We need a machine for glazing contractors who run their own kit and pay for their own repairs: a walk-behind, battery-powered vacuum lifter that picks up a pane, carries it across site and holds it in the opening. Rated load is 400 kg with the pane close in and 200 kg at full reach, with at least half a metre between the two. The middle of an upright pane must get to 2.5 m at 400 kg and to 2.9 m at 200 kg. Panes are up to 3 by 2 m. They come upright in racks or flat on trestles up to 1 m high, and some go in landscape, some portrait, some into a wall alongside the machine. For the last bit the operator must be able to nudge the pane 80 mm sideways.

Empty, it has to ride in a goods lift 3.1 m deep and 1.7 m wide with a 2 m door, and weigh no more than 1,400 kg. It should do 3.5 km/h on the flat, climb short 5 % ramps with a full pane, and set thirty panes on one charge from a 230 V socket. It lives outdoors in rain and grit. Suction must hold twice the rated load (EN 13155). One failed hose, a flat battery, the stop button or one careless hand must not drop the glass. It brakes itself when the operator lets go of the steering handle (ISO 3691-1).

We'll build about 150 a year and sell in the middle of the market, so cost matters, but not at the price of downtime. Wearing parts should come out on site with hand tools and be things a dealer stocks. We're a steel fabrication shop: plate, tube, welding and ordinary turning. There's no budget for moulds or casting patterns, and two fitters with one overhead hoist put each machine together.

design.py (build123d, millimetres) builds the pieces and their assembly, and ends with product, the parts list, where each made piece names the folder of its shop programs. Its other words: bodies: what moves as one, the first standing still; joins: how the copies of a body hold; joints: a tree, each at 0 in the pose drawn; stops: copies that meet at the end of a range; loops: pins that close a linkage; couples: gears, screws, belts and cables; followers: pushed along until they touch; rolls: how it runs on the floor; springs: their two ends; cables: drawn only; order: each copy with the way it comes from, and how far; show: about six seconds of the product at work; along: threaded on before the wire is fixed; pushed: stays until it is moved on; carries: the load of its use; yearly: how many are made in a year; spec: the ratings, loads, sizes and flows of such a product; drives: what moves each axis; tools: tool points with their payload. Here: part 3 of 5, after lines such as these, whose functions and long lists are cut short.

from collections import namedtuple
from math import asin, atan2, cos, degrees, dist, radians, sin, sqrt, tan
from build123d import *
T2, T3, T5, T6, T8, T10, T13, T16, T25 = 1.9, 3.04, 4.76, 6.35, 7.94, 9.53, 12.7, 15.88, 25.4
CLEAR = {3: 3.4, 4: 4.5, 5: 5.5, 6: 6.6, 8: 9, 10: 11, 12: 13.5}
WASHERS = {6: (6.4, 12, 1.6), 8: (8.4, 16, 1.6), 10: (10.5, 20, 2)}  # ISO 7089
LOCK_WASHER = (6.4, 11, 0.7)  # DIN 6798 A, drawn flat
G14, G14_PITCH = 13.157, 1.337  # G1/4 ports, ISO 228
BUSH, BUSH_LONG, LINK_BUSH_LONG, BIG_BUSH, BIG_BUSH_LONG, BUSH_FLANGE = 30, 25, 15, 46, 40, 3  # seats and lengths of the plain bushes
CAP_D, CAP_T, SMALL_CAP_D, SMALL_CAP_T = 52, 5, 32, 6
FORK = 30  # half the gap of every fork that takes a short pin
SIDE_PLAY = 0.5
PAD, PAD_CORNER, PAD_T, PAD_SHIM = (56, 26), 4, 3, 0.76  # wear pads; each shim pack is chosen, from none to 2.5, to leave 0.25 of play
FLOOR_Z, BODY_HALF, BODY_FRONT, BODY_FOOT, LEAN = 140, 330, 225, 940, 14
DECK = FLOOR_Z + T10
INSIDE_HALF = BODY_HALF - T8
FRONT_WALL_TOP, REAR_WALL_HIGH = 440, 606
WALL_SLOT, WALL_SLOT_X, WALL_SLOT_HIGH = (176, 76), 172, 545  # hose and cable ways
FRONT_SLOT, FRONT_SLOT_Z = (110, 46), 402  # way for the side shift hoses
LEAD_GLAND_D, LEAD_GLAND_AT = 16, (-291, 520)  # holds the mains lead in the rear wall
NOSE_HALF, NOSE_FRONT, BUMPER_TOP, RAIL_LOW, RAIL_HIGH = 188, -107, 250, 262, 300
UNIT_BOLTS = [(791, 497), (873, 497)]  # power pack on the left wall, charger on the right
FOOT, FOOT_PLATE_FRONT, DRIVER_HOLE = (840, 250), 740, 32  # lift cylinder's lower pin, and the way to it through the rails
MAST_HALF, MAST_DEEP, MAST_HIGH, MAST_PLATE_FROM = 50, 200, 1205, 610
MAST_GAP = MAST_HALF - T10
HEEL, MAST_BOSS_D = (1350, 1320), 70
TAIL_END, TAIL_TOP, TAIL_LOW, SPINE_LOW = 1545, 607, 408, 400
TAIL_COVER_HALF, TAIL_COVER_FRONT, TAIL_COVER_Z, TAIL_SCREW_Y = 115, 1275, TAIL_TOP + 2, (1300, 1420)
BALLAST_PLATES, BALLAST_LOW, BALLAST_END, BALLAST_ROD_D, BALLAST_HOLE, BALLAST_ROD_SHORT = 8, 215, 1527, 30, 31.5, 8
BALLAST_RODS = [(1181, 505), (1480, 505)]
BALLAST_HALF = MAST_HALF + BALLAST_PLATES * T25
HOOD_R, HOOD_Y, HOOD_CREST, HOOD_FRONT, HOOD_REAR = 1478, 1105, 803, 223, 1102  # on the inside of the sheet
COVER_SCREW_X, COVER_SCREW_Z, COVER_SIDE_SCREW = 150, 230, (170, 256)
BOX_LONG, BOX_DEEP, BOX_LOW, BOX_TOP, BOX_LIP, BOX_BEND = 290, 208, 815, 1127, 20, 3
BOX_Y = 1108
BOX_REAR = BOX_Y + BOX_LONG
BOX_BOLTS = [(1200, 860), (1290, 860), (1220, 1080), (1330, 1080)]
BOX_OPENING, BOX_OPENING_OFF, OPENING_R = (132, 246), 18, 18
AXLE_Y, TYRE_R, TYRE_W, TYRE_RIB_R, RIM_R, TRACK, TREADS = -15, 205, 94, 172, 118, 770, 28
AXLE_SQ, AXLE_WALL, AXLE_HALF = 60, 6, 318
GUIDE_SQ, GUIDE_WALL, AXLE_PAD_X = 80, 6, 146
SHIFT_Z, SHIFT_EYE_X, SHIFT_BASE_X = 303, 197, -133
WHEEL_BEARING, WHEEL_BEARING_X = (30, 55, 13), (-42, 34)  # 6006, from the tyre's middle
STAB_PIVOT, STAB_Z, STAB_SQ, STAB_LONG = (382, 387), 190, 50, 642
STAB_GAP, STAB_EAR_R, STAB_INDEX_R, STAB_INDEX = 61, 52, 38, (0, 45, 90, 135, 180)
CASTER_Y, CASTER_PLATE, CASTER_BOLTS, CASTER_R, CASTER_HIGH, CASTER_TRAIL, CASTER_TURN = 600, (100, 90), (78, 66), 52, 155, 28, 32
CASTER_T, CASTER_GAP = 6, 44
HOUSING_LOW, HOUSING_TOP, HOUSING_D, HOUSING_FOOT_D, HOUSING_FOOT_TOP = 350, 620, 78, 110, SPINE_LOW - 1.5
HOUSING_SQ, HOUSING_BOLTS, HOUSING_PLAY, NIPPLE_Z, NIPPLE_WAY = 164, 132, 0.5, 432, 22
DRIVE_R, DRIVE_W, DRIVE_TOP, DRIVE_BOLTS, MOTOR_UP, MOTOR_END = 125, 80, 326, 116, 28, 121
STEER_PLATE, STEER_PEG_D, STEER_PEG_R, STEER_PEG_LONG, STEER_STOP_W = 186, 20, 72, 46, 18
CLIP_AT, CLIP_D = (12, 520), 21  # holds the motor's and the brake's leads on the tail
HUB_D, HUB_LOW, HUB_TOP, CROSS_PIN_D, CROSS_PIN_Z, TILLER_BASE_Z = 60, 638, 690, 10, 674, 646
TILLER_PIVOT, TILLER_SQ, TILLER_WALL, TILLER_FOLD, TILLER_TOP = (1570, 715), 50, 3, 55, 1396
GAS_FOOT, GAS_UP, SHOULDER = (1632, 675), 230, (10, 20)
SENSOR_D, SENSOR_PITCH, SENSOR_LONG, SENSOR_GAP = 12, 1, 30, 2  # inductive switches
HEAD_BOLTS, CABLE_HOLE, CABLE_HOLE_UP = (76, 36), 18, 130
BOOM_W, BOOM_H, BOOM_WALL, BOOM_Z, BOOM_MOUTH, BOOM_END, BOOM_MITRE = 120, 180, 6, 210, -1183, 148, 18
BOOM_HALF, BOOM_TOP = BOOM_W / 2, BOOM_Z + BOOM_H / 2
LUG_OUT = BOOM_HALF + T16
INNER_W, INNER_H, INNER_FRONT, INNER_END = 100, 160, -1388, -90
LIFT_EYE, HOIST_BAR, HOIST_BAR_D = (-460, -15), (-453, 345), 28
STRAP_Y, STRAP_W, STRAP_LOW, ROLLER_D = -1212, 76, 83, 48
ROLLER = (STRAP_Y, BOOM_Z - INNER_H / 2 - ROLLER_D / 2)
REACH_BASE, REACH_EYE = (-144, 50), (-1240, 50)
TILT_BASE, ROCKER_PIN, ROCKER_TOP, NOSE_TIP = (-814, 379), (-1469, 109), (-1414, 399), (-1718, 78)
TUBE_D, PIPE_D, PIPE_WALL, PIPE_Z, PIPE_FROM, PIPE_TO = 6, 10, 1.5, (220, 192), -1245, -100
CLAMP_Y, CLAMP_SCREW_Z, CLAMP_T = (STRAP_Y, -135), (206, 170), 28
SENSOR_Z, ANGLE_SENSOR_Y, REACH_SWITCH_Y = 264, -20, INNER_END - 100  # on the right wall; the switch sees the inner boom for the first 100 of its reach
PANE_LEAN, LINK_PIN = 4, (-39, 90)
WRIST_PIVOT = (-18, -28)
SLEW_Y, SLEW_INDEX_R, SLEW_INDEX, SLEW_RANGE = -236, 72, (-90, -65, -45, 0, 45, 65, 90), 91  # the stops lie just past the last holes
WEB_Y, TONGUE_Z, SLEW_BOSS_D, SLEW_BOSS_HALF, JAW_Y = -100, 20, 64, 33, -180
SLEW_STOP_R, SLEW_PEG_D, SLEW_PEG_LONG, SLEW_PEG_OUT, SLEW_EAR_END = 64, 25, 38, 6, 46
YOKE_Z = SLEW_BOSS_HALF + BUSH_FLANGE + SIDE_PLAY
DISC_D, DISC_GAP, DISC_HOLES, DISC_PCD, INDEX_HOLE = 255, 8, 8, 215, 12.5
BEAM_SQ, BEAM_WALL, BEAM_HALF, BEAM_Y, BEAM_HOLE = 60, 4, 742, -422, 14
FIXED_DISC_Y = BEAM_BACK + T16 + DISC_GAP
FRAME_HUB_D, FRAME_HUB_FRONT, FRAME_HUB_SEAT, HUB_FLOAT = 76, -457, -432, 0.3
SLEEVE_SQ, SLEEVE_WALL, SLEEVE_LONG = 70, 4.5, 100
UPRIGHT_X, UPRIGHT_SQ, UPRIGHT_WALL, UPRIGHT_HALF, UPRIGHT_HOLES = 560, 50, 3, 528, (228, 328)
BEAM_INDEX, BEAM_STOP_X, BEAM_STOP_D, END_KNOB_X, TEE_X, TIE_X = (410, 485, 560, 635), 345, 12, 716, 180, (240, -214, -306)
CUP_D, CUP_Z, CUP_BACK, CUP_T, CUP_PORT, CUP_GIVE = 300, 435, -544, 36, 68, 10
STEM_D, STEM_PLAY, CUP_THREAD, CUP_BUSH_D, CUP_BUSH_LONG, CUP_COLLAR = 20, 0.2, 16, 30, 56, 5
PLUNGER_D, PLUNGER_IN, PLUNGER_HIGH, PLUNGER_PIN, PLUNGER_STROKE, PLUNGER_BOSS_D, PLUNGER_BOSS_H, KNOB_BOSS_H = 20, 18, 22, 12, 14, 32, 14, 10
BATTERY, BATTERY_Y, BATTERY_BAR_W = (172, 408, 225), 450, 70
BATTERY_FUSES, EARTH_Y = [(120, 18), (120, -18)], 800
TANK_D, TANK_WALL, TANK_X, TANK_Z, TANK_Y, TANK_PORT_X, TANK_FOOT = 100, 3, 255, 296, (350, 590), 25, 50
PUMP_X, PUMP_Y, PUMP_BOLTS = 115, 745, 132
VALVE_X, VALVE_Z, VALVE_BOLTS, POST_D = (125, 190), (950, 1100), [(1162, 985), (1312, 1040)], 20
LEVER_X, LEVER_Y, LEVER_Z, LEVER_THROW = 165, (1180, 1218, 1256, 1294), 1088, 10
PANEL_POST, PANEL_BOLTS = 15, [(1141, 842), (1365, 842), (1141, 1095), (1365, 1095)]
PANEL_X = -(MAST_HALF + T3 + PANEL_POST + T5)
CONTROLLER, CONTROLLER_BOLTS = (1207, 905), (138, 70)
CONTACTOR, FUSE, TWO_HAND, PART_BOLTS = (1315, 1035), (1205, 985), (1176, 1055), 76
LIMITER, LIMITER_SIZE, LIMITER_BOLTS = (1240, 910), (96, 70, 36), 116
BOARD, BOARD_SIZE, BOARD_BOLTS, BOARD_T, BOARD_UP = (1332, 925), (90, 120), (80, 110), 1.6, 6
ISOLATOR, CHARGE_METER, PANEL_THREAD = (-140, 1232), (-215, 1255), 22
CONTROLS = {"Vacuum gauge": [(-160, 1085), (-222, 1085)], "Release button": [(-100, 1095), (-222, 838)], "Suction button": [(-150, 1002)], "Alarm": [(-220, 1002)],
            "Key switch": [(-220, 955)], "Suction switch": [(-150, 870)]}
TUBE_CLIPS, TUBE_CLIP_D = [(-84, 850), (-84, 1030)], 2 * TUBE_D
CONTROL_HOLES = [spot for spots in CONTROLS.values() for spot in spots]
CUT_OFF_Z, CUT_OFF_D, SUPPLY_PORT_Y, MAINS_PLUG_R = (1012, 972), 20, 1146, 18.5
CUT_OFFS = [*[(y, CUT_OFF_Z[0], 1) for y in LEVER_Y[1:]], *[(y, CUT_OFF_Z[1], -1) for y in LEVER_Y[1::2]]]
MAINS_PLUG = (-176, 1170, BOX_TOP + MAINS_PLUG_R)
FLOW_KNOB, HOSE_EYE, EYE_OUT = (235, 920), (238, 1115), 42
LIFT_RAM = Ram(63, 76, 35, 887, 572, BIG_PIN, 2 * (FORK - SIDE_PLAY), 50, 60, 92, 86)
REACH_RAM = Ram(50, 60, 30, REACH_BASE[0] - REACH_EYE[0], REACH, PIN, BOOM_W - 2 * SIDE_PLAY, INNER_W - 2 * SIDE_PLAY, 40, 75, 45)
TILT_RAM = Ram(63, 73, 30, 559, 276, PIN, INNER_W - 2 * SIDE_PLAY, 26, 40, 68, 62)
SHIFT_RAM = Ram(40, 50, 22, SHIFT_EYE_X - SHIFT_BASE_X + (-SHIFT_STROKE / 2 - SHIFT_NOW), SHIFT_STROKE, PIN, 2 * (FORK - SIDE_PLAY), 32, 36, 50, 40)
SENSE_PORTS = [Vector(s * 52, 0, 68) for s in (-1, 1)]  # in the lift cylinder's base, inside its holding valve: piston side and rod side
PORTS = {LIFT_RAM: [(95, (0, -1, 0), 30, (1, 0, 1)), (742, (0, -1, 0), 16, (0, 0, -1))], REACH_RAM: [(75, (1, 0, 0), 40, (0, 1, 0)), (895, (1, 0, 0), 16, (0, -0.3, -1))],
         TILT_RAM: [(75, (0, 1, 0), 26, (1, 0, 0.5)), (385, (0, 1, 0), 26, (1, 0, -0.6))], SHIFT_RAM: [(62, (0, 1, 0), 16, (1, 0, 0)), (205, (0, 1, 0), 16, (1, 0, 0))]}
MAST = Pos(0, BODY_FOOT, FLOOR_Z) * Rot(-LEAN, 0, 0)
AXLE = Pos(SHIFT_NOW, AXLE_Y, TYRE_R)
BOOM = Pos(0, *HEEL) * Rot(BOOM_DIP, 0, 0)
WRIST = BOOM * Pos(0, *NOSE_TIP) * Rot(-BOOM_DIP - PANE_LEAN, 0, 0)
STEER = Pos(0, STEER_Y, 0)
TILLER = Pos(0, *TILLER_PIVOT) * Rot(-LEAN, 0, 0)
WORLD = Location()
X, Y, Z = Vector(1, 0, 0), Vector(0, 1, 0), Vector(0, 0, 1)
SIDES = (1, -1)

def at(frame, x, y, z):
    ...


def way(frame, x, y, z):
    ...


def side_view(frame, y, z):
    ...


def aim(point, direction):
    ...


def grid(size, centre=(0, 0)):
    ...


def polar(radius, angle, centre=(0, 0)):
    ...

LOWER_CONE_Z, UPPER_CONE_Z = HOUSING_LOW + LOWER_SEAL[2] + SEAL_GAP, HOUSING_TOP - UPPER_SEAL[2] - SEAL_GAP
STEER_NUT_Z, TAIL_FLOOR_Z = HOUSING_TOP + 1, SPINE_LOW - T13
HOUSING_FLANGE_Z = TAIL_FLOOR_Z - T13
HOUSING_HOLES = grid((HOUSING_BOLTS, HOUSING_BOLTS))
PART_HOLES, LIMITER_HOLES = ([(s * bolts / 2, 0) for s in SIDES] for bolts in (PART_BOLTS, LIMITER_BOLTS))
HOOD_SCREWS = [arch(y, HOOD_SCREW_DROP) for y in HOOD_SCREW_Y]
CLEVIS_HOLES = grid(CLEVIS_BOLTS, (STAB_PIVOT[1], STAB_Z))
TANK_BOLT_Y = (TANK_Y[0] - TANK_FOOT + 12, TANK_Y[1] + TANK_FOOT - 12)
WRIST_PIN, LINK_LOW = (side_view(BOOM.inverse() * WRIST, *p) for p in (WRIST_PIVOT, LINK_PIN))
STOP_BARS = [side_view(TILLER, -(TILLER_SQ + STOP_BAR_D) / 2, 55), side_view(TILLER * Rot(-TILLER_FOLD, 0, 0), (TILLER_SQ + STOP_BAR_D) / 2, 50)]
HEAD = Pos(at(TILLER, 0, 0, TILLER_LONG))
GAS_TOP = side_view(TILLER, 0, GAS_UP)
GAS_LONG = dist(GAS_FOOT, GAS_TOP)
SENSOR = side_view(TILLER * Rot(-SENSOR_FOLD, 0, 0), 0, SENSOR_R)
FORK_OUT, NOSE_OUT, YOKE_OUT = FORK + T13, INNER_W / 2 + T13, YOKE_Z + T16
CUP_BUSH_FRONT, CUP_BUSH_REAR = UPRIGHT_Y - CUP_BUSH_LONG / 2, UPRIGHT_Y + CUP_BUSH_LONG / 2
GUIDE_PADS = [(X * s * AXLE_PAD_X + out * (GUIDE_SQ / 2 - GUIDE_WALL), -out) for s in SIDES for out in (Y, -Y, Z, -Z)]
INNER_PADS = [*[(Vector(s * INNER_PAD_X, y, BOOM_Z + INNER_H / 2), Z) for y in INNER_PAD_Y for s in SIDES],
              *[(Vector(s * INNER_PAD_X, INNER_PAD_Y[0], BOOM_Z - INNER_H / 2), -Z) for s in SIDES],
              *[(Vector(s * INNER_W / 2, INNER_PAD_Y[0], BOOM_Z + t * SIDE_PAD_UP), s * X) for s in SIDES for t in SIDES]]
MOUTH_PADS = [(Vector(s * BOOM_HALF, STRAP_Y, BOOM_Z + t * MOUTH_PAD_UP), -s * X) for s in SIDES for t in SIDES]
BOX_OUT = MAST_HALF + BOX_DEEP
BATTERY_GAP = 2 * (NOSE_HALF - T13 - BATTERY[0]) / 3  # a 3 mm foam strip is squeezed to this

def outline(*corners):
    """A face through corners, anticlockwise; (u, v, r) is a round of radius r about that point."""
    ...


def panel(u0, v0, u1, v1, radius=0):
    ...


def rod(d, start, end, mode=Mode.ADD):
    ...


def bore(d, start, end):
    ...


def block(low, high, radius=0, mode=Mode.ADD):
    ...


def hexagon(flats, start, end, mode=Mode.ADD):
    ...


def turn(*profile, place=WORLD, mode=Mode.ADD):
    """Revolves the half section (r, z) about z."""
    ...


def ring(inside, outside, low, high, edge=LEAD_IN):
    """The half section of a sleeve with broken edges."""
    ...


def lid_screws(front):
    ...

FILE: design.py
def drive_wheel():
    with BuildPart() as piece:
        turn((95.05, -DRIVE_W / 2), (DRIVE_R - 8, 8 - DRIVE_W / 2, 8), (DRIVE_R - 8, DRIVE_W / 2 - 8, 8), (95.05, DRIVE_W / 2))
    return piece.part


CASTER_AXLE = Rot(0, 0, CASTER_TURN) * Pos(0, -CASTER_TRAIL, CASTER_HIGH - CASTER_R) * Rot(0, 90, 0)


def caster_fork():
    turned, z, out = Rot(0, 0, CASTER_TURN), CASTER_HIGH - CASTER_R, CASTER_GAP / 2 + CASTER_T
    with BuildPart() as piece:
        block((-CASTER_PLATE[0] / 2, -CASTER_PLATE[1] / 2, 0), (CASTER_PLATE[0] / 2, CASTER_PLATE[1] / 2, CASTER_T), 8)
        turn((0, CASTER_T), (34, CASTER_T), (34, 12), (28, 15), (34, 18), (34, 26), (28, 32), (0, 32))
        for x in (-out, CASTER_GAP / 2):
            extrude(turned * (Plane.YZ.offset(x) * outline((-18, 24), (18, 24), (-CASTER_TRAIL, z, 14))), CASTER_T, dir=way(turned, 1, 0, 0))
        rod(12, at(CASTER_AXLE, 0, 0, -out), at(CASTER_AXLE, 0, 0, out))
        for s in SIDES:
            hexagon(18, at(CASTER_AXLE, 0, 0, s * out), at(CASTER_AXLE, 0, 0, s * (out + 7)))
        for x, y in grid(CASTER_BOLTS):
            bore(CLEAR[8], (x, y, 0), (x, y, CASTER_T))
    return piece.part


def caster_wheel():
    with BuildPart() as piece:
        turn((6.05, -21.5), (14, -21.5), (14, -17), (CASTER_R - 11, -6, 11), (CASTER_R - 11, 6, 11), (14, 17), (14, 21.5), (6.05, 21.5))
    return piece.part


def gas_spring_eye():
    rod(20, (0.25 - SHOULDER[1] / 2, 0, 0), (SHOULDER[1] / 2 - 0.25, 0, 0))
    bore(SHOULDER[0] + 0.1, (-SHOULDER[1], 0, 0), (SHOULDER[1], 0, 0))


def gas_spring_tube():
    with BuildPart() as piece:
        rod(18, (0, 0, 0), (0, 0, 160))
        gas_spring_eye()
        bore(14, (0, 0, 55), (0, 0, 150))
        bore(8.1, (0, 0, 150), (0, 0, 160))
    return piece.part


def gas_spring_rod():
    with BuildPart() as piece:
        rod(8, (0, 0, 0), (0, 0, 138 - GAS_LONG))
        rod(13.9, (0, 0, 138 - GAS_LONG), (0, 0, 148 - GAS_LONG))
        gas_spring_eye()
    return piece.part


def proximity_switch(target):
    """z = 0 is the outer face of the wall that it is screwed into."""
    with BuildPart() as piece:
        rod(SENSOR_D, (0, 0, SENSOR_GAP - target), (0, 0, SENSOR_GAP - target + SENSOR_LONG))
        hexagon(17, (0, 0, 0), (0, 0, 4))
    return piece.part


def tiller_head():
    with BuildPart() as piece:
        extrude(Plane.XZ * outline((-50, 0), (50, 0), (52, 100), (50, 222, 8), (-50, 222, 8), (-52, 100)), 36, both=True)
        fillet([e for e in piece.edges() if abs(abs(e.center().Y) - 36) < 0.01 and e.center().Z > 1], 7)
        extrude(Plane.XZ * outline((-58, 30), (58, 30), (152, 62, 8), (50, 150), (-50, 150), (-152, 62, 8)), 14, both=True)
        for s in SIDES:
            for x, z in ((68, 100), (90, 82), (112, 64)):
                extrude(Plane.XZ * Pos(s * x, z) * Rot(0, 0, -s * 40) * panel(-8, -15, 8, 15, 4), 17, dir=-Y)  # buttons
        extrude(Plane.XZ * outline((-32, 132, 6), (32, 132, 6), (36, 162, 6), (-36, 162, 6)), 39, dir=-Y)  # horn button
        for x, y in grid(HEAD_BOLTS):
            bore(6, (x, y, 0), (x, y, 16))
    return piece.part


def tiller_grip():
    with BuildPart() as piece:
        with BuildLine(Plane.XZ) as path:
            FilletPolyline((84, 178), (222, 172), (196, 52), (54, 18), radius=48)
        with BuildSketch(Plane(path.line @ 0, z_dir=path.line % 0)):
            Circle(16)
        sweep(path=path.line)
        add(tiller_head(), mode=Mode.SUBTRACT)
    return piece.part


def throttle():
    with BuildPart() as piece:
        turn((0, 58), (36, 58), (30, 76, 6), (0, 82), place=Pos(0, 0, 186) * Rot(0, 90, 0))
        block((70, -14, 200), (128, 14, 214), 8)
    return piece.part


def belly_button():
    with BuildPart() as piece:
        block((-52, -36, 230), (52, 36, 264), 22)
        fillet(piece.edges().group_by(Axis.Z)[-1], 16)
    return piece.part


# ---- Bought: cups and vacuum parts
def cup_plate():
    """z = 0 is the cup's back, and the pane lies toward -z."""
    with BuildPart() as piece:
        turn((0, -22), (CUP_D / 2 - 32, -22), (CUP_D / 2 - 32, -10), (CUP_D / 2 - 36, -6), (40, -6), (30, 0), (0, 0))
        rod(26, (CUP_PORT, 0, -6), (CUP_PORT, 0, 0))
        bore(CUP_THREAD, (0, 0, 0), (0, 0, -20))
        bore(17, (0, 0, 0), (0, 0, -3))
        bore(G14, (CUP_PORT, 0, 0), (CUP_PORT, 0, -10))
        bore(8, (CUP_PORT, 0, 0), (CUP_PORT, 0, -22))
    return piece.part


def cup_seal():
    r = CUP_D / 2
    with BuildPart() as piece:
        turn((r - 40, -22), (r - 40, -27), (r - 22, -27), (r - 4, -CUP_T), (r, -CUP_T), (r, 3 - CUP_T), (r - 20, -10), (r - 27, -10), (r - 31, -3),
             (r - 40, -3), (r - 40, -6), (r - 36, -6), (r - 32, -10), (r - 32, -22))
    return piece.part


def cup_cover():
    # A cloth cap with an elastic hem, pulled off before work
    r = CUP_D / 2
    with BuildPart() as piece:
        turn((0, -CUP_T - 1), (r - 3, 5 - CUP_T, 6), (r - 8, -15, 8), (r - 24, -8), (r - 24, -10), (r - 20, -10), (r, 3 - CUP_T), (r, -CUP_T), (0, -CUP_T))
    return piece.part


CUP_VALVE_UP, CUP_VALVE_OUT = 20, 118

def cup_valve():
    """Elbow, coupling and ball valve; the tube leaves along x."""
    z = CUP_VALVE_UP
    with BuildPart() as piece:
        rod(G14, (0, 0, -8), (0, 0, 0))
        rod(16, (0, 0, 0), (0, 0, z + 8))
        rod(12, (0, 0, z), (CUP_VALVE_OUT, 0, z))
        rod(20, (18, 0, z), (48, 0, z))
        hexagon(19, (62, 0, z), (104, 0, z))
        rod(8, (84, 0, z), (84, 0, z + 20))
        block((76, -4, z + 18), (106, 4, z + 25))
        bore(6, (0, 0, -8), (0, 0, z + 4))
        bore(6, (0, 0, z), (CUP_VALVE_OUT, 0, z))
    return piece.part


def vacuum_tee():
    with BuildPart() as piece:
        block((-12, -12, 0), (12, 12, 12), 3)
        rod(12, (-22, -6, 6), (22, -6, 6))
        rod(12, (-6, -6, 6), (-6, 22, 6))
        bore(CLEAR[4], (0, 0, 0), (0, 0, 12))
    return piece.part


def cable_tie():
    half = BEAM_SQ / 2
    with BuildPart() as piece:
        with BuildSketch(Plane.YZ):
            add(panel(-half - 1.2, -half - 1.2, half + 16, half + 1.2, 2 * BEAM_WALL + 1.2))
            add(panel(-half, -half, half + 14.8, half, 2 * BEAM_WALL), mode=Mode.SUBTRACT)
        extrude(amount=2.5, both=True)
    return piece.part


def vacuum_pump():
    with BuildPart() as piece:
        block((-30, -PUMP_BOLTS / 2 - 9, 0), (30, PUMP_BOLTS / 2 + 9, 3), 4)
        block((-34, -54, 3), (34, -2, 78), 6)  # crank case
        rod(62, (0, -2, 38), (0, 56, 38))  # motor
        block((-38, -57, 78), (38, 12, 102), 14)  # diaphragm head
        for x, y in grid((54, 48), (0, -22)):
            rod(7, (x, y, 102), (x, y, 105))
        rod(10, (0, -22, 102), (0, -22, 118))
        for s in SIDES:
            bore(CLEAR[6], (0, s * PUMP_BOLTS / 2, 0), (0, s * PUMP_BOLTS / 2, 3))
    return piece.part


def port_fitting(long):
    rod(G14, (0, 0, -6), (0, 0, 0))
    hexagon(17, (0, 0, 0), (0, 0, long))


def check_valve():
    with BuildPart() as piece:
        port_fitting(32)
        rod(9, (0, 0, 32), (0, 0, 46))
    return piece.part


def gauge_port():
    with BuildPart() as piece:
        port_fitting(10)
        rod(12, (0, 0, 10), (0, 0, 22))
    return piece.part


def tank_plug():
    with BuildPart() as piece:
        port_fitting(6)
    return piece.part


def pressure_switch():
    with BuildPart() as piece:
        port_fitting(12)
        rod(30, (0, 0, 12), (0, 0, 40))
        block((-9, -24, 40), (9, 24, 58), 2)
    return piece.part


def pressure_transducer():
    with BuildPart() as piece:
        port_fitting(12)
        turn(*ring(0, 22, 12, 46, 1))
        rod(14, (0, 0, 46), (0, 0, 58))  # plug
    return piece.part


def release_valve():
    with BuildPart() as piece:
        port_fitting(10)
        block((-13, -13, 10), (13, 13, 54), 2)
        rod(28, (0, 13, 32), (0, 56, 32))
        bore(G14, (0, 0, 54), (0, 0, 46))
    return piece.part


def vacuum_filter():
    with BuildPart() as piece:
        port_fitting(8)
        block((-14, -14, 8), (14, 14, 40), 2)
        hexagon(27, (0, -14, 24), (0, -48, 24))
        rod(9, (0, 0, 40), (0, 0, 52))
        bore(G14, (0, 14, 28), (0, 6, 28))  # gauge tapping, on the cups' side of the element
    return piece.part


# ---- Bought: electrics
def battery():
    w, long, high = BATTERY
    with BuildPart() as piece:
        block((-w / 2, -long / 2, 0), (w / 2, long / 2, high), 6)
        for s in SIDES:
            rod(18, (s * 50, long / 2 - 30, high), (s * 50, long / 2 - 30, high + 16))
    return piece.part


def battery_pad():
    with BuildPart() as piece:
        block((-150, -15, 0), (150, 15, BATTERY_GAP))
    return piece.part


def charger():
    with BuildPart() as piece:
        block((-INSIDE_HALF, 735, 420), (-257, 930, 570), 6)
        for z in range(436, 560, 20):
            block((-257, 745, z), (-249, 920, z + 4))
        for y, z in UNIT_BOLTS:
            bore(10, (-INSIDE_HALF, y, z), (16 - INSIDE_HALF, y, z))
    return piece.part


def panel_part(size, high, bolts, studs=(), screw=4):
    """A case with a screw flange on z = 0 and terminal studs on top."""
    reach = (max(abs(x) for x, _ in bolts) + 6, size[1] / 2)
    with BuildPart() as piece:
        block((-reach[0], -reach[1], 0), (*reach, 5), 3)
        block((-size[0] / 2, -size[1] / 2, 5), (size[0] / 2, size[1] / 2, high), 3)
        for x, y in bolts:
            bore(CLEAR[screw], (x, y, 0), (x, y, 5))
        for x, y in studs:
            rod(12, (x, y, high), (x, y, high + 10))
    return piece.part


CONTROLLER_STUDS, PART_STUDS = [(x, -28) for x in (-42, -14, 14, 42)], [(-16, 0), (16, 0)]


def fuse_holder():
    return panel_part((58, 26), 24, PART_HOLES, PART_STUDS)


def panel_unit(bezel, high, deep):
    """A front on z = 0 and a threaded neck behind it."""
    with BuildPart() as piece:
        turn((0, -deep), (PANEL_THREAD / 2, -deep), (PANEL_THREAD / 2, 0), (bezel / 2, 0), (bezel / 2, high - 2), (bezel / 2 - 2, high), (0, high))
    return piece.part


def shrouded_button():
    with BuildPart() as piece:
        turn((0, -40), (PANEL_THREAD / 2, -40), (PANEL_THREAD / 2, 0), (19, 0), (19, 22), (16, 22), (16, 4), (12, 4), (12, 10), (0, 10))
    return piece.part


def flow_valve():  # its knob stays ahead of the tiller at full lock
    with BuildPart() as piece:
        turn((0, -45), (PANEL_THREAD / 2, -45), (PANEL_THREAD / 2, 0), (20, 0), (20, 24), (8, 27), (8, 36), (17, 38), (17, 54), (13, 58), (0, 58))
        block((-21, -44, 0), (21, 44, 14), 4)  # front plate
        for s in SIDES:
            rod(9, (0, s * 34, 14), (0, s * 34, 19))
    return piece.part


def mains_plug():
    with BuildPart() as piece:
        turn((0, 0), (7, 0), (9, 18), (MAINS_PLUG_R, 34), (MAINS_PLUG_R, 52), (0, 52))
        for s in SIDES:
            rod(4.8, (s * 9.5, 0, 52), (s * 9.5, 0, 71))
    return piece.part


def lead_gland():
    with BuildPart() as piece:
        turn((5, -8), (LEAD_GLAND_D / 2, -8), (LEAD_GLAND_D / 2, 3.5), (7.6, 3.5), (7.6, 5.5), (10.6, 5.5), (10.6, 19), (7.6, 25), (5, 25))
        hexagon(19, (0, 0, 0), (0, 0, 3.5))
        bore(10, (0, 0, 0), (0, 0, 3.5))
    return piece.part


def earth_terminal():
    with BuildPart() as piece:
        block((-6, -6, 0), (6, 16, 1), 5)
        rod(5, (0, 9, 3), (0, 20, 3))
        bore(6.4, (0, 0, 0), (0, 0, 1))
    return piece.part


def isolator():
    with BuildPart() as piece:
        block((-30, -30, -T3 - 80), (30, 30, -T3), 6)
        rod(PANEL_THREAD, (0, 0, -T3), (0, 0, 24))
        rod(8, (0, 0, 24), (0, 0, 36))
    return piece.part


def stop_button():
    with BuildPart() as piece:
        turn((4, 24), (14, 24), (15, 36), (21, 39), (12, 44, 8), (0, 53), (0, 38), (4, 38))
    return piece.part


# ---- Where every copy stands: its body and its place
def on(body, *places):
    return [(body, place) for place in places]


def pair(frame, inner, thick):
    """Two side plates, inner from the middle."""
    return frame * Pos(inner, 0, 0), frame * Pos(-inner - thick, 0, 0)


def across(frame, y, z):
    return frame * Pos(0, y, z) * Rot(0, 90, 0)


def ends(place, half):
    """Both ends of a pin, z outward."""
    return place * Pos(0, 0, half), place * Rot(180, 0, 0) * Pos(0, 0, half)


def mouths(place, half):
    """Both mouths of a boss, z inward."""
    return tuple(end * Rot(180, 0, 0) for end in ends(place, half))


def strut(frame, start, end):
    """At the pin start, z toward the pin end."""
    return frame * Pos(0, *start) * Rot(degrees(atan2(start[0] - end[0], end[1] - start[1])), 0, 0)


def flat_strut(frame, start, end, x):
    """The same for a plate that is drawn along y, with its underside at x."""
    return strut(frame, start, end) * Location(Plane((x, 0, 0), x_dir=Y, z_dir=X))


def facing(point, x, z):
    return Location(Plane(Vector(point), x_dir=Vector(x), z_dir=Vector(z)))


def moved(copies, offset):
    return [(body, place * offset) for body, place in copies]


NAMES = ("left", "right")
LIFT_TOP = side_view(BOOM, *LIFT_EYE)
RAMS = {"Lift": (LIFT_RAM, strut(WORLD, FOOT, LIFT_TOP), dist(FOOT, LIFT_TOP), "lift barrel", "lift rod"),
        "Reach": (REACH_RAM, strut(BOOM, REACH_BASE, REACH_EYE), REACH_RAM.closed, "boom", "inner boom"),
        "Tilt": (TILT_RAM, strut(BOOM, TILT_BASE, ROCKER_TOP), dist(TILT_BASE, ROCKER_TOP), "tilt barrel", "tilt rod"),
        "Shift": (SHIFT_RAM, facing((SHIFT_BASE_X, AXLE_Y, SHIFT_Z), Y, X), SHIFT_EYE_X - SHIFT_BASE_X, "chassis", "axle")}
SHIFT_PINS = [aim((x, AXLE_Y, SHIFT_Z), -Y) for x in (SHIFT_BASE_X, SHIFT_EYE_X)]
SLEW = WRIST * Pos(0, SLEW_Y, 0)
BEAM = WRIST * Pos(0, BEAM_Y, 0)
BEAM_HALVES = (BEAM, BEAM * Rot(0, 0, 180))
GAS = Pos(-FORK_OUT - SHOULDER[1] / 2, 0, 0) * strut(WORLD, GAS_FOOT, GAS_TOP)
WHEELS = [(f"{name} wheel", end) for name, end in zip(NAMES, ends(across(AXLE, 0, 0), TRACK / 2))]
STABS = [(f"{name} stabilizer", Pos(s * STAB_PIVOT[0], STAB_PIVOT[1], STAB_Z)) for name, s in zip(NAMES, SIDES)]
CASTERS = moved(STABS, Pos(0, CASTER_Y, STAB_SQ / 2 + T8))
SLEEVES = [(f"{name} upright", BEAM * Pos(s * UPRIGHT_X, 0, 0)) for name, s in zip(NAMES, SIDES)]
CORNERS = [(s, t) for s in SIDES for t in SIDES]
CUPS = [(f"cup {n}", WRIST * facing((s * UPRIGHT_X, CUP_BACK, t * CUP_Z), -s * X, Y)) for n, (s, t) in enumerate(CORNERS, 1)]
CUP_VALVES = [(body, place * Pos(CUP_PORT, 0, 0) * Rot(0, 0, -s * t * 45)) for (body, place), (s, t) in zip(CUPS, CORNERS)]
TANKS = [Pos(s * TANK_X, 0, DECK) for s in SIDES]
TANK_REARS = [facing((s * (TANK_X + side * TANK_PORT_X), TANK_Y[1] + T6, TANK_Z), -X, Y) for side in SIDES for s in SIDES]
TANK_FRONTS = [facing((s * (TANK_X + side * TANK_PORT_X), TANK_Y[0] - T6, TANK_Z), X, -Y) for side in SIDES for s in SIDES]
BOX_PLANS = [Pos(s * (MAST_HALF + BOX_DEEP / 2), BOX_Y + BOX_LONG / 2, 0) for s in SIDES]
CLAMPS = [BOOM * Pos(s * (LUG_OUT + CLAMP_T / 2), y, 0) for s in SIDES for y in CLAMP_Y]
PIPE_AT = LUG_OUT + CLAMP_T / 2
ISOLATOR_AT = Pos(*ISOLATOR, BOX_TOP)
PLUNGERS = on("yoke", WRIST * aim((0, FIXED_DISC_Y + T16, -DISC_PCD / 2), Y)) + moved(SLEEVES, Pos(0, 0, SLEEVE_SQ / 2 + PLUNGER_BOSS_H))
KNOB_BOSSES = moved(SLEEVES, Rot(180, 0, 0) * Pos(0, 0, SLEEVE_SQ / 2))
END_KNOBS = on("frame", *[half * Pos(END_KNOB_X, 0, BEAM_SQ / 2) for half in BEAM_HALVES])
TEES = on("frame", *[BEAM * Pos(-TEE_X, 0, 0) * Rot(0, a, 0) * Pos(0, 0, BEAM_SQ / 2) for a in (0, 180)])
SPINDLE = WRIST * aim((0, FIXED_DISC_Y, 0), -Y)
SPINDLE_CAP = WRIST * aim((0, FRAME_HUB_SEAT - BUSH_FLANGE - HUB_FLOAT, 0), -Y)
LINK_X = FORK - SIDE_PLAY - T16 / 2
LID_SCREWS = on("chassis", *[aim((s * (BOX_OUT + T2), *p), s * X) for s in SIDES for p in lid_screws(BOX_Y)])
BAR_FUSES = [Pos(x, BATTERY_Y + y, DECK + BATTERY[2] + T6) for x, y in BATTERY_FUSES]
EARTH = Pos(T13 / 2 - NOSE_HALF, EARTH_Y, RAIL_HIGH)
CLIP = facing((CLIP_AT[0], TAIL_END, CLIP_AT[1]), -Z, Y)
TUBE_CLIPS_AT = [facing((x, BOX_REAR, z), Z, Y) for x, z in TUBE_CLIPS]
METER_AT = Pos(*CHARGE_METER, BOX_TOP)
BALLAST_CAPS = on("chassis", *[aim((s * BALLAST_HALF, *p), s * X) for s in SIDES for p in BALLAST_RODS])
FILTERS = [port * Pos(0, 0, 54) for port in TANK_REARS[:2]]
LOWER_SEAT, UPPER_SEAT = STEER * Pos(0, 0, LOWER_CONE_Z), STEER * Pos(0, 0, UPPER_CONE_Z) * Rot(180, 0, 0)
HOUSING = STEER * Rot(0, 0, 90)
NOSE_WASHERS = on("chassis", *[aim((s * COVER_SCREW_X, NOSE_FRONT - T2, COVER_SCREW_Z), -Y) for s in SIDES])
UNIT_WASHERS = on("chassis", *[aim((s * BODY_HALF, *p), s * X) for s in SIDES for p in UNIT_BOLTS])
CASTER_WASHERS = [(body, place * Pos(x, y, CASTER_T)) for body, place in CASTERS for x, y in grid(CASTER_BOLTS)]
LIMITER_AT = facing((MAST_HALF + T3 + PANEL_POST, *LIMITER), Y, X)
TWO_HAND_AT = facing((PANEL_X, *TWO_HAND), Z, -X)
ANGLE_SENSOR_AT, REACH_SWITCH_AT = (BOOM * facing((-BOOM_HALF, y, SENSOR_Z), Y, -X) for y in (ANGLE_SENSOR_Y, REACH_SWITCH_Y))
SHIMS = (on("chassis", *[Pos(0, AXLE_Y, TYRE_R) * facing(seat, X, out) for seat, out in GUIDE_PADS]) + on("inner boom", *[BOOM * facing(seat, Y, out) for seat, out in INNER_PADS])
         + on("boom", *[BOOM * facing(seat, Y, out) for seat, out in MOUTH_PADS]))
PADS = moved(SHIMS, Pos(0, 0, PAD_SHIM))


def on_panel(y, z):
    return facing((PANEL_X, y, z), -Y, -X)


def on_rear(x, z):
    return facing((x, BOX_REAR, z), X, Y)


# Pins: piece, body, place, half length
LONG_PINS = [("Heel pin", "boom", across(BOOM, 0, 0), LUG_OUT), ("Heel pin", "boom", across(BOOM, *LIFT_EYE), LUG_OUT),
             ("Foot pin", "chassis", across(WORLD, *FOOT), FORK + T16), ("Cheek pin", "boom", across(BOOM, *REACH_BASE), LUG_OUT),
             *[("Nose pin", "inner boom", across(BOOM, *p), NOSE_OUT) for p in (REACH_EYE, TILT_BASE, ROCKER_PIN, WRIST_PIN)],
             ("Slew pin", "yoke", SLEW, YOKE_OUT)]
SHORT_PINS = [("Short pin", "rocker", across(BOOM, *ROCKER_TOP), FORK_OUT), ("Short pin", "wrist", across(WRIST, *LINK_PIN), FORK_OUT),
              ("Short pin", "chassis", SHIFT_PINS[0], FORK_OUT), ("Short pin", "axle", SHIFT_PINS[1], FORK_OUT),
              ("Short pin", "steering", across(WORLD, *TILLER_PIVOT), FORK_OUT), ("Roller pin", "boom", across(BOOM, *ROLLER), LUG_OUT)]
CAPS = [(body, end) for _, body, place, half in LONG_PINS for end in ends(place, half)]
SMALL_CAPS = [(body, end) for _, body, place, half in SHORT_PINS for end in ends(place, half)] + moved(CUPS, Pos(0, 0, CUP_BUSH_REAR - CUP_BACK))
REAR_UNITS = [on_rear(*p) for p in (FLOW_KNOB, *CONTROL_HOLES)]
BANJOS = [(body, base * facing(Z * z + Vector(face) * (ram.outside / 2 + boss), hose, face)) for ram, base, _, body, _ in RAMS.values() for z, face, boss, hose in PORTS[ram]]

AT = {
    # Chassis
    "Floor": on("chassis", Pos(0, 0, FLOOR_Z)),
    "Side wall": on("chassis", *pair(WORLD, INSIDE_HALF, T8)),
    "Front wall": on("chassis", Pos(0, BODY_FRONT + T8, 0)),
    "Rear wall": on("chassis", MAST),
    "Wall flange": on("chassis", MAST * Pos(0, -T8, REAR_WALL_HIGH - T13)),
    "Rail": on("chassis", *pair(WORLD, NOSE_HALF - T13, T13)),
    "Wall rib": on("chassis", *[Pos(s * (INSIDE_HALF + NOSE_HALF) / 2, STAB_PIVOT[1], 0) for s in SIDES]),
    "Bumper": on("chassis", Pos(0, NOSE_FRONT + T13, 0)),
    "Axle guide": on("chassis", Pos(0, AXLE_Y, TYRE_R)),
    "Anchor pad": on("chassis", Pos(0, AXLE_Y, TYRE_R + GUIDE_SQ / 2)),
    "Shift anchor": on("chassis", Pos(0, AXLE_Y - FORK, 0), Pos(0, AXLE_Y + FORK_OUT, 0)),
    "Foot plate": on("chassis", Pos(0, 0, DECK)),
    "Foot lug": on("chassis", *pair(WORLD, FORK, T16)),
    "Spine": on("chassis", *pair(WORLD, MAST_GAP, T10)),
    "Mast front": on("chassis", MAST * Pos(0, T10, 0)),
    "Mast back": on("chassis", MAST * Pos(0, MAST_DEEP - 2, 0)),
    "Tail top": on("chassis", Pos(0, 0, TAIL_COVER_Z - T10)),
    "Tail end": on("chassis", Pos(0, TAIL_END, 0)),
    "Tail floor": on("chassis", STEER * Pos(0, 0, TAIL_FLOOR_Z)),
    "Mast boss": on("chassis", across(WORLD, *HEEL)),
    "Heel bush": on("chassis", *mouths(across(WORLD, *HEEL), BOOM_HALF - SIDE_PLAY)),
    "Steering housing": on("chassis", HOUSING),
    "Housing flange": on("chassis", STEER * Pos(0, 0, HOUSING_FLANGE_Z)),
    "Housing bolt": on("chassis", *[STEER * aim((x, y, HOUSING_FLANGE_Z), -Z) for x, y in HOUSING_HOLES]),
    "Grease nipple": on("chassis", HOUSING * aim((HOUSING_D / 2, 0, NIPPLE_Z), X), aim((0, AXLE_Y - GUIDE_SQ / 2, TYRE_R), -Y)),
    "Steering stop": on("chassis", STEER * Pos(0, 0, HOUSING_FLANGE_Z - T10)),
    "Ballast rod": on("chassis", *[aim((s * MAST_GAP, *p), s * X) for s in SIDES for p in BALLAST_RODS]),
    "Ballast screw": moved(BALLAST_CAPS, Pos(0, 0, CAP_T)),
    "Inner ballast plate": on("chassis", *pair(WORLD, MAST_HALF, T25)),
    "Ballast plate": on("chassis", *[p for k in range(1, BALLAST_PLATES) for p in pair(WORLD, MAST_HALF + k * T25, T25)]),
    # Covers and boxes
    "Hood top": on("chassis", WORLD),
    "Hood bevel left": on("chassis", WORLD),
    "Hood bevel right": on("chassis", WORLD),
    "Hood skirt": on("chassis", *pair(WORLD, BODY_HALF, T2)),
    "Hood front": on("chassis", Pos(0, HOOD_FRONT, 0)),
    "Nose cover": on("chassis", WORLD),
    "Nose cheek": on("chassis", *pair(WORLD, NOSE_HALF, T2)),
    "Cover screw": on("chassis", *[aim((s * (BODY_HALF + T2), *p), s * X) for s in SIDES for p in HOOD_SCREWS], *[aim((s * (NOSE_HALF + T2), *COVER_SIDE_SCREW), s * X) for s in SIDES]),
    "Nose washer": NOSE_WASHERS,
    "Nose screw": moved(NOSE_WASHERS, Pos(0, 0, WASHERS[6][2])),
    "Tail cover": on("chassis", Pos(0, 0, TAIL_COVER_Z)),
    "Tail screw": on("chassis", *[Pos(0, y, TAIL_COVER_Z + T5) for y in TAIL_SCREW_Y]),
    "Valve box": on("chassis", WORLD),
    "Control box": on("chassis", WORLD),
    "Box floor": on("chassis", BOX_PLANS[0] * Pos(0, 0, BOX_LOW), BOX_PLANS[1] * Pos(0, 0, BOX_LOW) * Rot(0, 0, 180)),
    "Valve box top": on("chassis", BOX_PLANS[0] * Pos(0, 0, BOX_TOP - T3)),
    "Control box top": on("chassis", BOX_PLANS[1] * Pos(0, 0, BOX_TOP - T3)),
    "Box lid": on("chassis", *pair(Pos(0, BOX_Y, 0), BOX_OUT, T2)),
    "Lid screw": LID_SCREWS,
    "Lid nut": moved(LID_SCREWS, Pos(0, 0, -T2 - T3) * Rot(180, 0, 0)),
    "Box bolt": on("chassis", *[aim((s * (MAST_HALF + T3), *p), s * X) for s in SIDES for p in BOX_BOLTS]),
    # Hydraulics
    "Power pack": on("chassis", WORLD),
    "Unit washer": UNIT_WASHERS,
    "Unit bolt": moved(UNIT_WASHERS, Pos(0, 0, WASHERS[10][2])),
    "Valve post": on("chassis", *[aim((MAST_HALF + T3, *p), X) for p in VALVE_BOLTS]),
    "Valve bank": on("chassis", WORLD),
    "Valve bolt": on("chassis", *[aim((VALVE_X[1], *p), X) for p in VALVE_BOLTS]),
    "Valve lever": [(f"lever {n}", Pos(LEVER_X, y, LEVER_Z)) for n, y in enumerate(LEVER_Y, 1)],
    "Pressure transducer": on("lift barrel", *[RAMS["Lift"][1] * facing(mouth, Z, -s * X) for mouth, s in zip(SENSE_PORTS, SIDES)]),
    "Load limiter": on("chassis", LIMITER_AT),
    "Limiter screw": on("chassis", *[LIMITER_AT * Pos(x, y, 5) for x, y in LIMITER_HOLES]),
    "Angle sensor": on("boom", ANGLE_SENSOR_AT),
    "Sensor screw": on("boom", *[ANGLE_SENSOR_AT * Pos(x, y, 5) for x, y in PART_HOLES]),
    "Reach switch": on("boom", REACH_SWITCH_AT),
    "Cut-off valve": on("chassis", *[facing((VALVE_X[1], y, z), -plug * Y, X) for y, z, plug in CUT_OFFS]),
    "Wall grommet": on("chassis", *[MAST * facing((s * WALL_SLOT_X, 0, WALL_SLOT_HIGH), X, -Y) for s in SIDES]),
    "Front grommet": on("chassis", facing((0, BODY_FRONT + T8, FRONT_SLOT_Z), X, -Y)),
    "Box grommet": on("chassis", *[plan * Pos(s * BOX_OPENING_OFF, 0, BOX_LOW) for plan, s in zip(BOX_PLANS, SIDES)]),
    "Flow valve": on("chassis", on_rear(*FLOW_KNOB)),
    "Hose eye": on("chassis", facing(on_rear(*HOSE_EYE).position, Z, Y)),
    "Eye nut": on("chassis", on_rear(*HOSE_EYE) * Pos(0, 0, -T3) * Rot(180, 0, 0)),
    **{f"{name} barrel": on(fixed, base) for name, (_, base, _, fixed, _) in RAMS.items()},
    **{f"{name} {part}": on(moving, base * Pos(0, 0, long)) for name, (_, base, long, _, moving) in RAMS.items() for part in ("rod", "eye")},
    "Banjo": BANJOS,
    "Pipe": on("boom", *[BOOM * aim((PIPE_AT, PIPE_FROM, z), Y) for z in PIPE_Z]),
    "Hose end": on("boom", *[BOOM * facing((PIPE_AT, y, z), X, s * Y) for s, y in zip(SIDES, (PIPE_TO, PIPE_FROM)) for z in PIPE_Z]),
    "Pipe clamp": on("boom", *CLAMPS[:2]),
    "Tube clamp": on("boom", *CLAMPS[2:]),
    "Clamp cover": on("boom", *[BOOM * Pos(s * (LUG_OUT + CLAMP_T + 1), y, 0) for s in SIDES for y in CLAMP_Y]),
    "Clamp screw": on("boom", *[BOOM * aim((s * (LUG_OUT + CLAMP_T + 2), y, z), s * X) for s in SIDES for y in CLAMP_Y for z in CLAMP_SCREW_Z]),
    # Vacuum
    "Tank shell": on("chassis", *[aim((s * TANK_X, TANK_Y[0], TANK_Z), Y) for s in SIDES]),
    "Tank end": on("chassis", *[end for tank in TANKS for end in (tank * Pos(0, TANK_Y[1], 0), tank * Pos(0, TANK_Y[0], 0) * Rot(0, 0, 180))]),
    "Tank bolt": on("chassis", *[tank * Pos(0, y, T6) for tank in TANKS for y in TANK_BOLT_Y]),
    "Vacuum pump": on("chassis", *[Pos(s * PUMP_X, PUMP_Y, DECK) for s in SIDES]),
    "Pump screw": on("chassis", *[Pos(x, y, DECK + 3) for x, y in grid((2 * PUMP_X, PUMP_BOLTS), (0, PUMP_Y))]),
    "Release valve": on("chassis", *TANK_REARS[:2]),
    "Vacuum filter": on("chassis", *FILTERS),
    "Check valve": on("chassis", *TANK_REARS[2:]),
    "Vacuum switch": on("chassis", *TANK_FRONTS[:2]),
    "Tank plug": on("chassis", *TANK_FRONTS[2:]),
    "Gauge port": on("chassis", *[place * aim((0, 14, 28), Y) for place in FILTERS]),
    "Tube clip": on("chassis", *TUBE_CLIPS_AT),
    "Tube clip screw": on("chassis", *[clip * Pos(0, 0, 2) for clip in TUBE_CLIPS_AT]),
    "Tube clip nut": on("chassis", *[clip * Pos(0, 0, -T3) * Rot(180, 0, 0) for clip in TUBE_CLIPS_AT]),
    # Electrics
    "Battery": on("chassis", *[Pos(s * (BATTERY[0] + BATTERY_GAP) / 2, BATTERY_Y, DECK) for s in SIDES]),
    "Battery stop": on("chassis", *[Pos(0, BATTERY_Y + s * ((BATTERY[1] + T6) / 2 + BATTERY_GAP), DECK) for s in SIDES]),
    "Battery pad": on("chassis", *[facing((s * (NOSE_HALF - T13), BATTERY_Y, DECK + 20), Y, -s * X) for s in SIDES],
                      *[facing((0, BATTERY_Y + s * (BATTERY[1] / 2 + BATTERY_GAP), DECK + 20), X, -s * Y) for s in SIDES], facing((BATTERY_GAP / 2, BATTERY_Y, DECK + 20), Y, -X)),
    "Battery bar": on("chassis", Pos(0, BATTERY_Y, DECK + BATTERY[2])),
    "Battery screw": on("chassis", *[Pos(s * (NOSE_HALF - T13 / 2), BATTERY_Y, DECK + BATTERY[2] + T6) for s in SIDES]),
    "Main fuse": on("chassis", BAR_FUSES[0]),
    "Service fuse": on("chassis", BAR_FUSES[1]),
    "Fuse screw": on("chassis", *[fuse * Pos(x, y, 5) for fuse in BAR_FUSES for x, y in PART_HOLES]),
    "Charger": on("chassis", WORLD),
    "Earth terminal": on("chassis", EARTH),
    "Earth washer": on("chassis", EARTH * Pos(0, 0, 1)),
    "Earth screw": on("chassis", EARTH * Pos(0, 0, 1 + LOCK_WASHER[2])),
    "Mains plug": on("chassis", facing(MAINS_PLUG, Y, X)),
    "Lead gland": on("chassis", MAST * facing((LEAD_GLAND_AT[0], 0, LEAD_GLAND_AT[1]), X, Y)),
    "Panel post": on("chassis", *[aim((-MAST_HALF - T3, *p), -X) for p in PANEL_BOLTS], *[LIMITER_AT * Pos(x, y, -PANEL_POST) for x, y in LIMITER_HOLES]),
    "Gear panel": on("chassis", Pos(PANEL_X, 0, 0)),
    "Panel screw": on("chassis", *[on_panel(*p) for p in PANEL_BOLTS]),
    "Traction controller": on("chassis", on_panel(*CONTROLLER)),
    "Main contactor": on("chassis", on_panel(*CONTACTOR)),
    "Control fuse": on("chassis", on_panel(*FUSE)),
    "Two-hand relay": on("chassis", TWO_HAND_AT),
    "Part screw": on("chassis", *[on_panel(*centre) * Pos(x, y, 5) for centre, bolts in ((CONTROLLER, grid(CONTROLLER_BOLTS)), (CONTACTOR, PART_HOLES), (FUSE, PART_HOLES)) for x, y in bolts],
                     *[TWO_HAND_AT * Pos(x, y, 5) for x, y in PART_HOLES]),
    "Relay board": on("chassis", on_panel(*BOARD) * Pos(0, 0, BOARD_UP)),
    "Board spacer": on("chassis", *[on_panel(*p) for p in grid(BOARD_BOLTS, BOARD)]),
    "Board screw": on("chassis", *[on_panel(*p) * Pos(0, 0, BOARD_UP + BOARD_T) for p in grid(BOARD_BOLTS, BOARD)]),
    "Isolator": on("chassis", ISOLATOR_AT),
    "Stop button": on("chassis", ISOLATOR_AT),

    **{name: on("chassis", *[on_rear(*spot) for spot in spots]) for name, spots in CONTROLS.items()},
    "Charge meter": on("chassis", METER_AT),
    "Panel nut": on("chassis", ISOLATOR_AT, *[unit * Pos(0, 0, -T3) * Rot(180, 0, 0) for unit in (*REAR_UNITS, METER_AT)]),
    # Front axle
    "Axle beam": on("axle", AXLE),
    "Axle end": on("axle", *ends(across(AXLE, 0, 0), AXLE_HALF)),
    "Stub axle": on("axle", *ends(across(AXLE, 0, 0), AXLE_HALF + T10)),
    "Shift lug": on("axle", AXLE * Pos(0, -FORK, 0), AXLE * Pos(0, FORK_OUT, 0)),
    "Shift spacer": on("axle", *mouths(SHIFT_PINS[1], FORK)),
    "Pad shim": SHIMS,
    "Wear pad": PADS[:-len(MOUTH_PADS)],
    "Tyre": WHEELS,
    "Rim": WHEELS,
    "Wheel bearing outer": [(body, wheel * Pos(0, 0, x)) for body, wheel in WHEELS for x in WHEEL_BEARING_X],
    "Wheel bearing inner": on("axle", *[wheel * Pos(0, 0, x) for _, wheel in WHEELS for x in WHEEL_BEARING_X]),
    "Wheel spacer": on("axle", *[wheel for _, wheel in WHEELS]),
    "Wheel washer": on("axle", *[wheel * Pos(0, 0, WHEEL_BEARING_X[1] + WHEEL_BEARING[2]) for _, wheel in WHEELS]),
    "Wheel nut": on("axle", *[wheel * Pos(0, 0, WHEEL_BEARING_X[1] + WHEEL_BEARING[2] + 3) for _, wheel in WHEELS]),
    # Stabilizers
    "Clevis plate": on("chassis", *[Pos(s * BODY_HALF, STAB_PIVOT[1], STAB_Z) * Rot(0, 0, 90 - 90 * s) for s in SIDES]),
    "Clevis ear": on("chassis", *[pivot * Rot(0, 90 - 90 * s, 0) * Pos(0, 0, z) for (_, pivot), s in zip(STABS, SIDES) for z in (STAB_GAP / 2, -STAB_GAP / 2 - T10)]),
    "Clevis bolt": on("chassis", *[aim((s * (BODY_HALF + T10), *p), s * X) for s in SIDES for p in CLEVIS_HOLES]),
    "Pivot bolt": on("chassis", *[pivot * Pos(0, 0, STAB_GAP / 2 + T10) for _, pivot in STABS]),
    "Pivot nut": on("chassis", *[pivot * Rot(180, 0, 0) * Pos(0, 0, STAB_GAP / 2 + T10) for _, pivot in STABS]),
    "Drop pin": [(f"{name} drop pin", pivot * Pos(0, STAB_INDEX_R, STAB_GAP / 2 + T10)) for name, (_, pivot) in zip(NAMES, STABS)],
    "Stabilizer arm": STABS,
    "Stabilizer boss": STABS,
    "Caster plate": moved(CASTERS, Pos(0, 0, -T8)),
    "Caster fork": CASTERS,
    "Caster wheel": [(f"{name} caster", place * CASTER_AXLE) for name, (_, place) in zip(NAMES, CASTERS)],
    "Caster washer": CASTER_WASHERS,
    "Caster bolt": moved(CASTER_WASHERS, Pos(0, 0, WASHERS[8][2])),
    # Steering, drive and tiller
    "Lower bearing cup": on("chassis", LOWER_SEAT),
    "Lower bearing cone": on("steering", LOWER_SEAT),
    "Steering bearing cup": on("chassis", UPPER_SEAT),
    "Steering bearing cone": on("steering", UPPER_SEAT),
    "Lower seal": on("chassis", STEER * Pos(0, 0, HOUSING_LOW)),
    "Upper seal": on("chassis", STEER * Pos(0, 0, HOUSING_TOP) * Rot(180, 0, 0)),
    "Seal sleeve": on("steering", STEER),
    "Steering stem": on("steering", STEER),
    "Steering plate": on("steering", STEER * Pos(0, 0, DRIVE_TOP)),
    "Steering peg": on("steering", STEER * Pos(0, STEER_PEG_R, DRIVE_TOP)),
    "Drive motor": on("steering", STEER),
    "Drive brake": on("steering", STEER * aim((MOTOR_END, 0, DRIVE_R + MOTOR_UP), X)),
    "Drive wheel": on("drive wheel", across(STEER, 0, DRIVE_R)),
    "Drive bolt": on("steering", *[STEER * Pos(x, y, DRIVE_TOP + T16) for x, y in grid((DRIVE_BOLTS, DRIVE_BOLTS))]),
    "Cable clip": on("chassis", CLIP),
    "Clip screw": on("chassis", CLIP * Pos(0, 0, 2)),
    "Steering nut": on("steering", STEER * Pos(0, 0, STEER_NUT_Z)),
    "Tiller hub": on("steering", STEER),
    "Cross pin": on("steering", STEER * aim((-HUB_D / 2, 0, CROSS_PIN_Z), X)),
    "Tiller base": on("steering", STEER * Pos(0, 0, TILLER_BASE_Z)),
    "Tiller cheek": on("steering", *pair(WORLD, FORK, T13)),
    "Stop bar": on("steering", *[across(WORLD, *p) for p in STOP_BARS]),
    "Tiller switch": on("steering", facing((FORK_OUT, *SENSOR), Y, X)),
    "Tiller arm": on("tiller", TILLER),
    "Tiller boss": on("tiller", across(TILLER, 0, 0)),
    "Tiller grommet": on("tiller", TILLER * aim((0, TILLER_WALL - TILLER_SQ / 2, CABLE_HOLE_UP), -Y)),
    "Spring post": on("tiller", TILLER * aim((-TILLER_SQ / 2, 0, GAS_UP), -X)),
    "Gas spring tube": on("gas tube", GAS),
    "Gas spring rod": on("gas rod", GAS * Pos(0, 0, GAS_LONG)),
    "Shoulder screw": on("steering", aim((-FORK_OUT, *GAS_FOOT), -X)) + on("tiller", aim((-FORK_OUT, *GAS_TOP), -X)),
    "Head flange": on("tiller", HEAD),
    "Head screw": on("tiller", *[HEAD * aim((x, y, 0), -Z) for x, y in grid(HEAD_BOLTS)]),
    **{name: on("tiller", HEAD * Pos(0, 0, T6)) for name in ("Tiller head", "Belly button")},
    **{name: on("tiller", HEAD * Pos(0, 0, T6), HEAD * Pos(0, 0, T6) * Rot(0, 0, 180)) for name in ("Tiller grip", "Throttle")},
    # Boom
    "Outer boom": on("boom", BOOM),
    "Boom end": on("boom", BOOM * facing((0, BOOM_END, BOOM_Z), -X, (0, *polar(1, BOOM_MITRE)))),
    "Heel cheek": on("boom", *pair(BOOM, BOOM_HALF, T16)),
    "Lift lug": on("boom", *pair(BOOM, BOOM_HALF, T16)),
    "Hoist bar": on("boom", across(BOOM, *HOIST_BAR)),
    "Lug saddle": on("boom", BOOM * Pos(0, 0, BOOM_TOP)),
    "Mouth strap": on("boom", *[BOOM * Pos(0, STRAP_Y, 0) * Rot(0, 0, a) * Pos(BOOM_HALF, 0, 0) for a in (0, 180)]),
    "Mouth bridge": on("boom", BOOM * Pos(0, STRAP_Y, BOOM_TOP)),
    "Mouth pad": PADS[-len(MOUTH_PADS):],
    "Lift spacer": on("boom", *mouths(across(BOOM, *LIFT_EYE), BOOM_HALF)),
    "Roller": on("roller", across(BOOM, *ROLLER)),
    "Inner boom": on("inner boom", BOOM),
    "Inner boom end": on("inner boom", BOOM * Pos(0, INNER_END + T6, BOOM_Z)),
    "Nose plate": on("inner boom", *pair(BOOM, INNER_W / 2, T13)),
    "Rocker": on("rocker", *[flat_strut(BOOM, ROCKER_PIN, ROCKER_TOP, x) for x in (FORK, -FORK_OUT)]),
    "Pivot boss": on("rocker", across(BOOM, *ROCKER_PIN)) + on("wrist", across(WRIST, *WRIST_PIVOT)),
    "Tilt link": on("link", *[flat_strut(BOOM, LINK_LOW, ROCKER_TOP, x) for x in (LINK_X - T16 / 2, -LINK_X - T16 / 2)]),
    "Link bush": on("link", *[BOOM * aim((s * LINK_X - LINK_BUSH_LONG / 2, *p), X) for s in SIDES for p in (LINK_LOW, ROCKER_TOP)]),
    "Link spacer": on("wrist", across(WRIST, *LINK_PIN)),
    "Bush": on("rocker", *mouths(across(BOOM, *ROCKER_PIN), INNER_W / 2 - SIDE_PLAY)) + on("wrist", *mouths(across(WRIST, *WRIST_PIVOT), INNER_W / 2 - SIDE_PLAY))
    + on("roller", *mouths(across(BOOM, *ROLLER), BOOM_HALF - SIDE_PLAY)) + on("tiller", *mouths(across(TILLER, 0, 0), FORK - SIDE_PLAY)),
    # Wrist
    "Wrist plate": on("wrist", *pair(WRIST, FORK, T13)),
    "Wrist web": on("wrist", WRIST * Pos(0, WEB_Y, 0)),
    "Index tongue": on("wrist", SLEW * Pos(0, 0, TONGUE_Z)),
    "Lower tongue": on("wrist", SLEW * Pos(0, 0, -TONGUE_Z - T13)),
    "Slew boss": on("wrist", SLEW),
    "Slew bush": on("wrist", *mouths(SLEW, SLEW_BOSS_HALF)),
    "Yoke top": on("yoke", SLEW * Pos(0, 0, YOKE_Z)),
    "Yoke bottom": on("yoke", SLEW * Pos(0, 0, -YOKE_OUT)),
    "Fixed disc": on("yoke", WRIST * Pos(0, FIXED_DISC_Y + T16, 0)),
    "Spindle": on("yoke", SPINDLE),
    "Slew peg": on("yoke", SLEW * Pos(0, -SLEW_STOP_R, -YOKE_OUT - SLEW_PEG_OUT)),
    "Stop ring": on("stop ring", WRIST * Pos(0, FIXED_DISC_Y - DISC_GAP / 2, 0)),
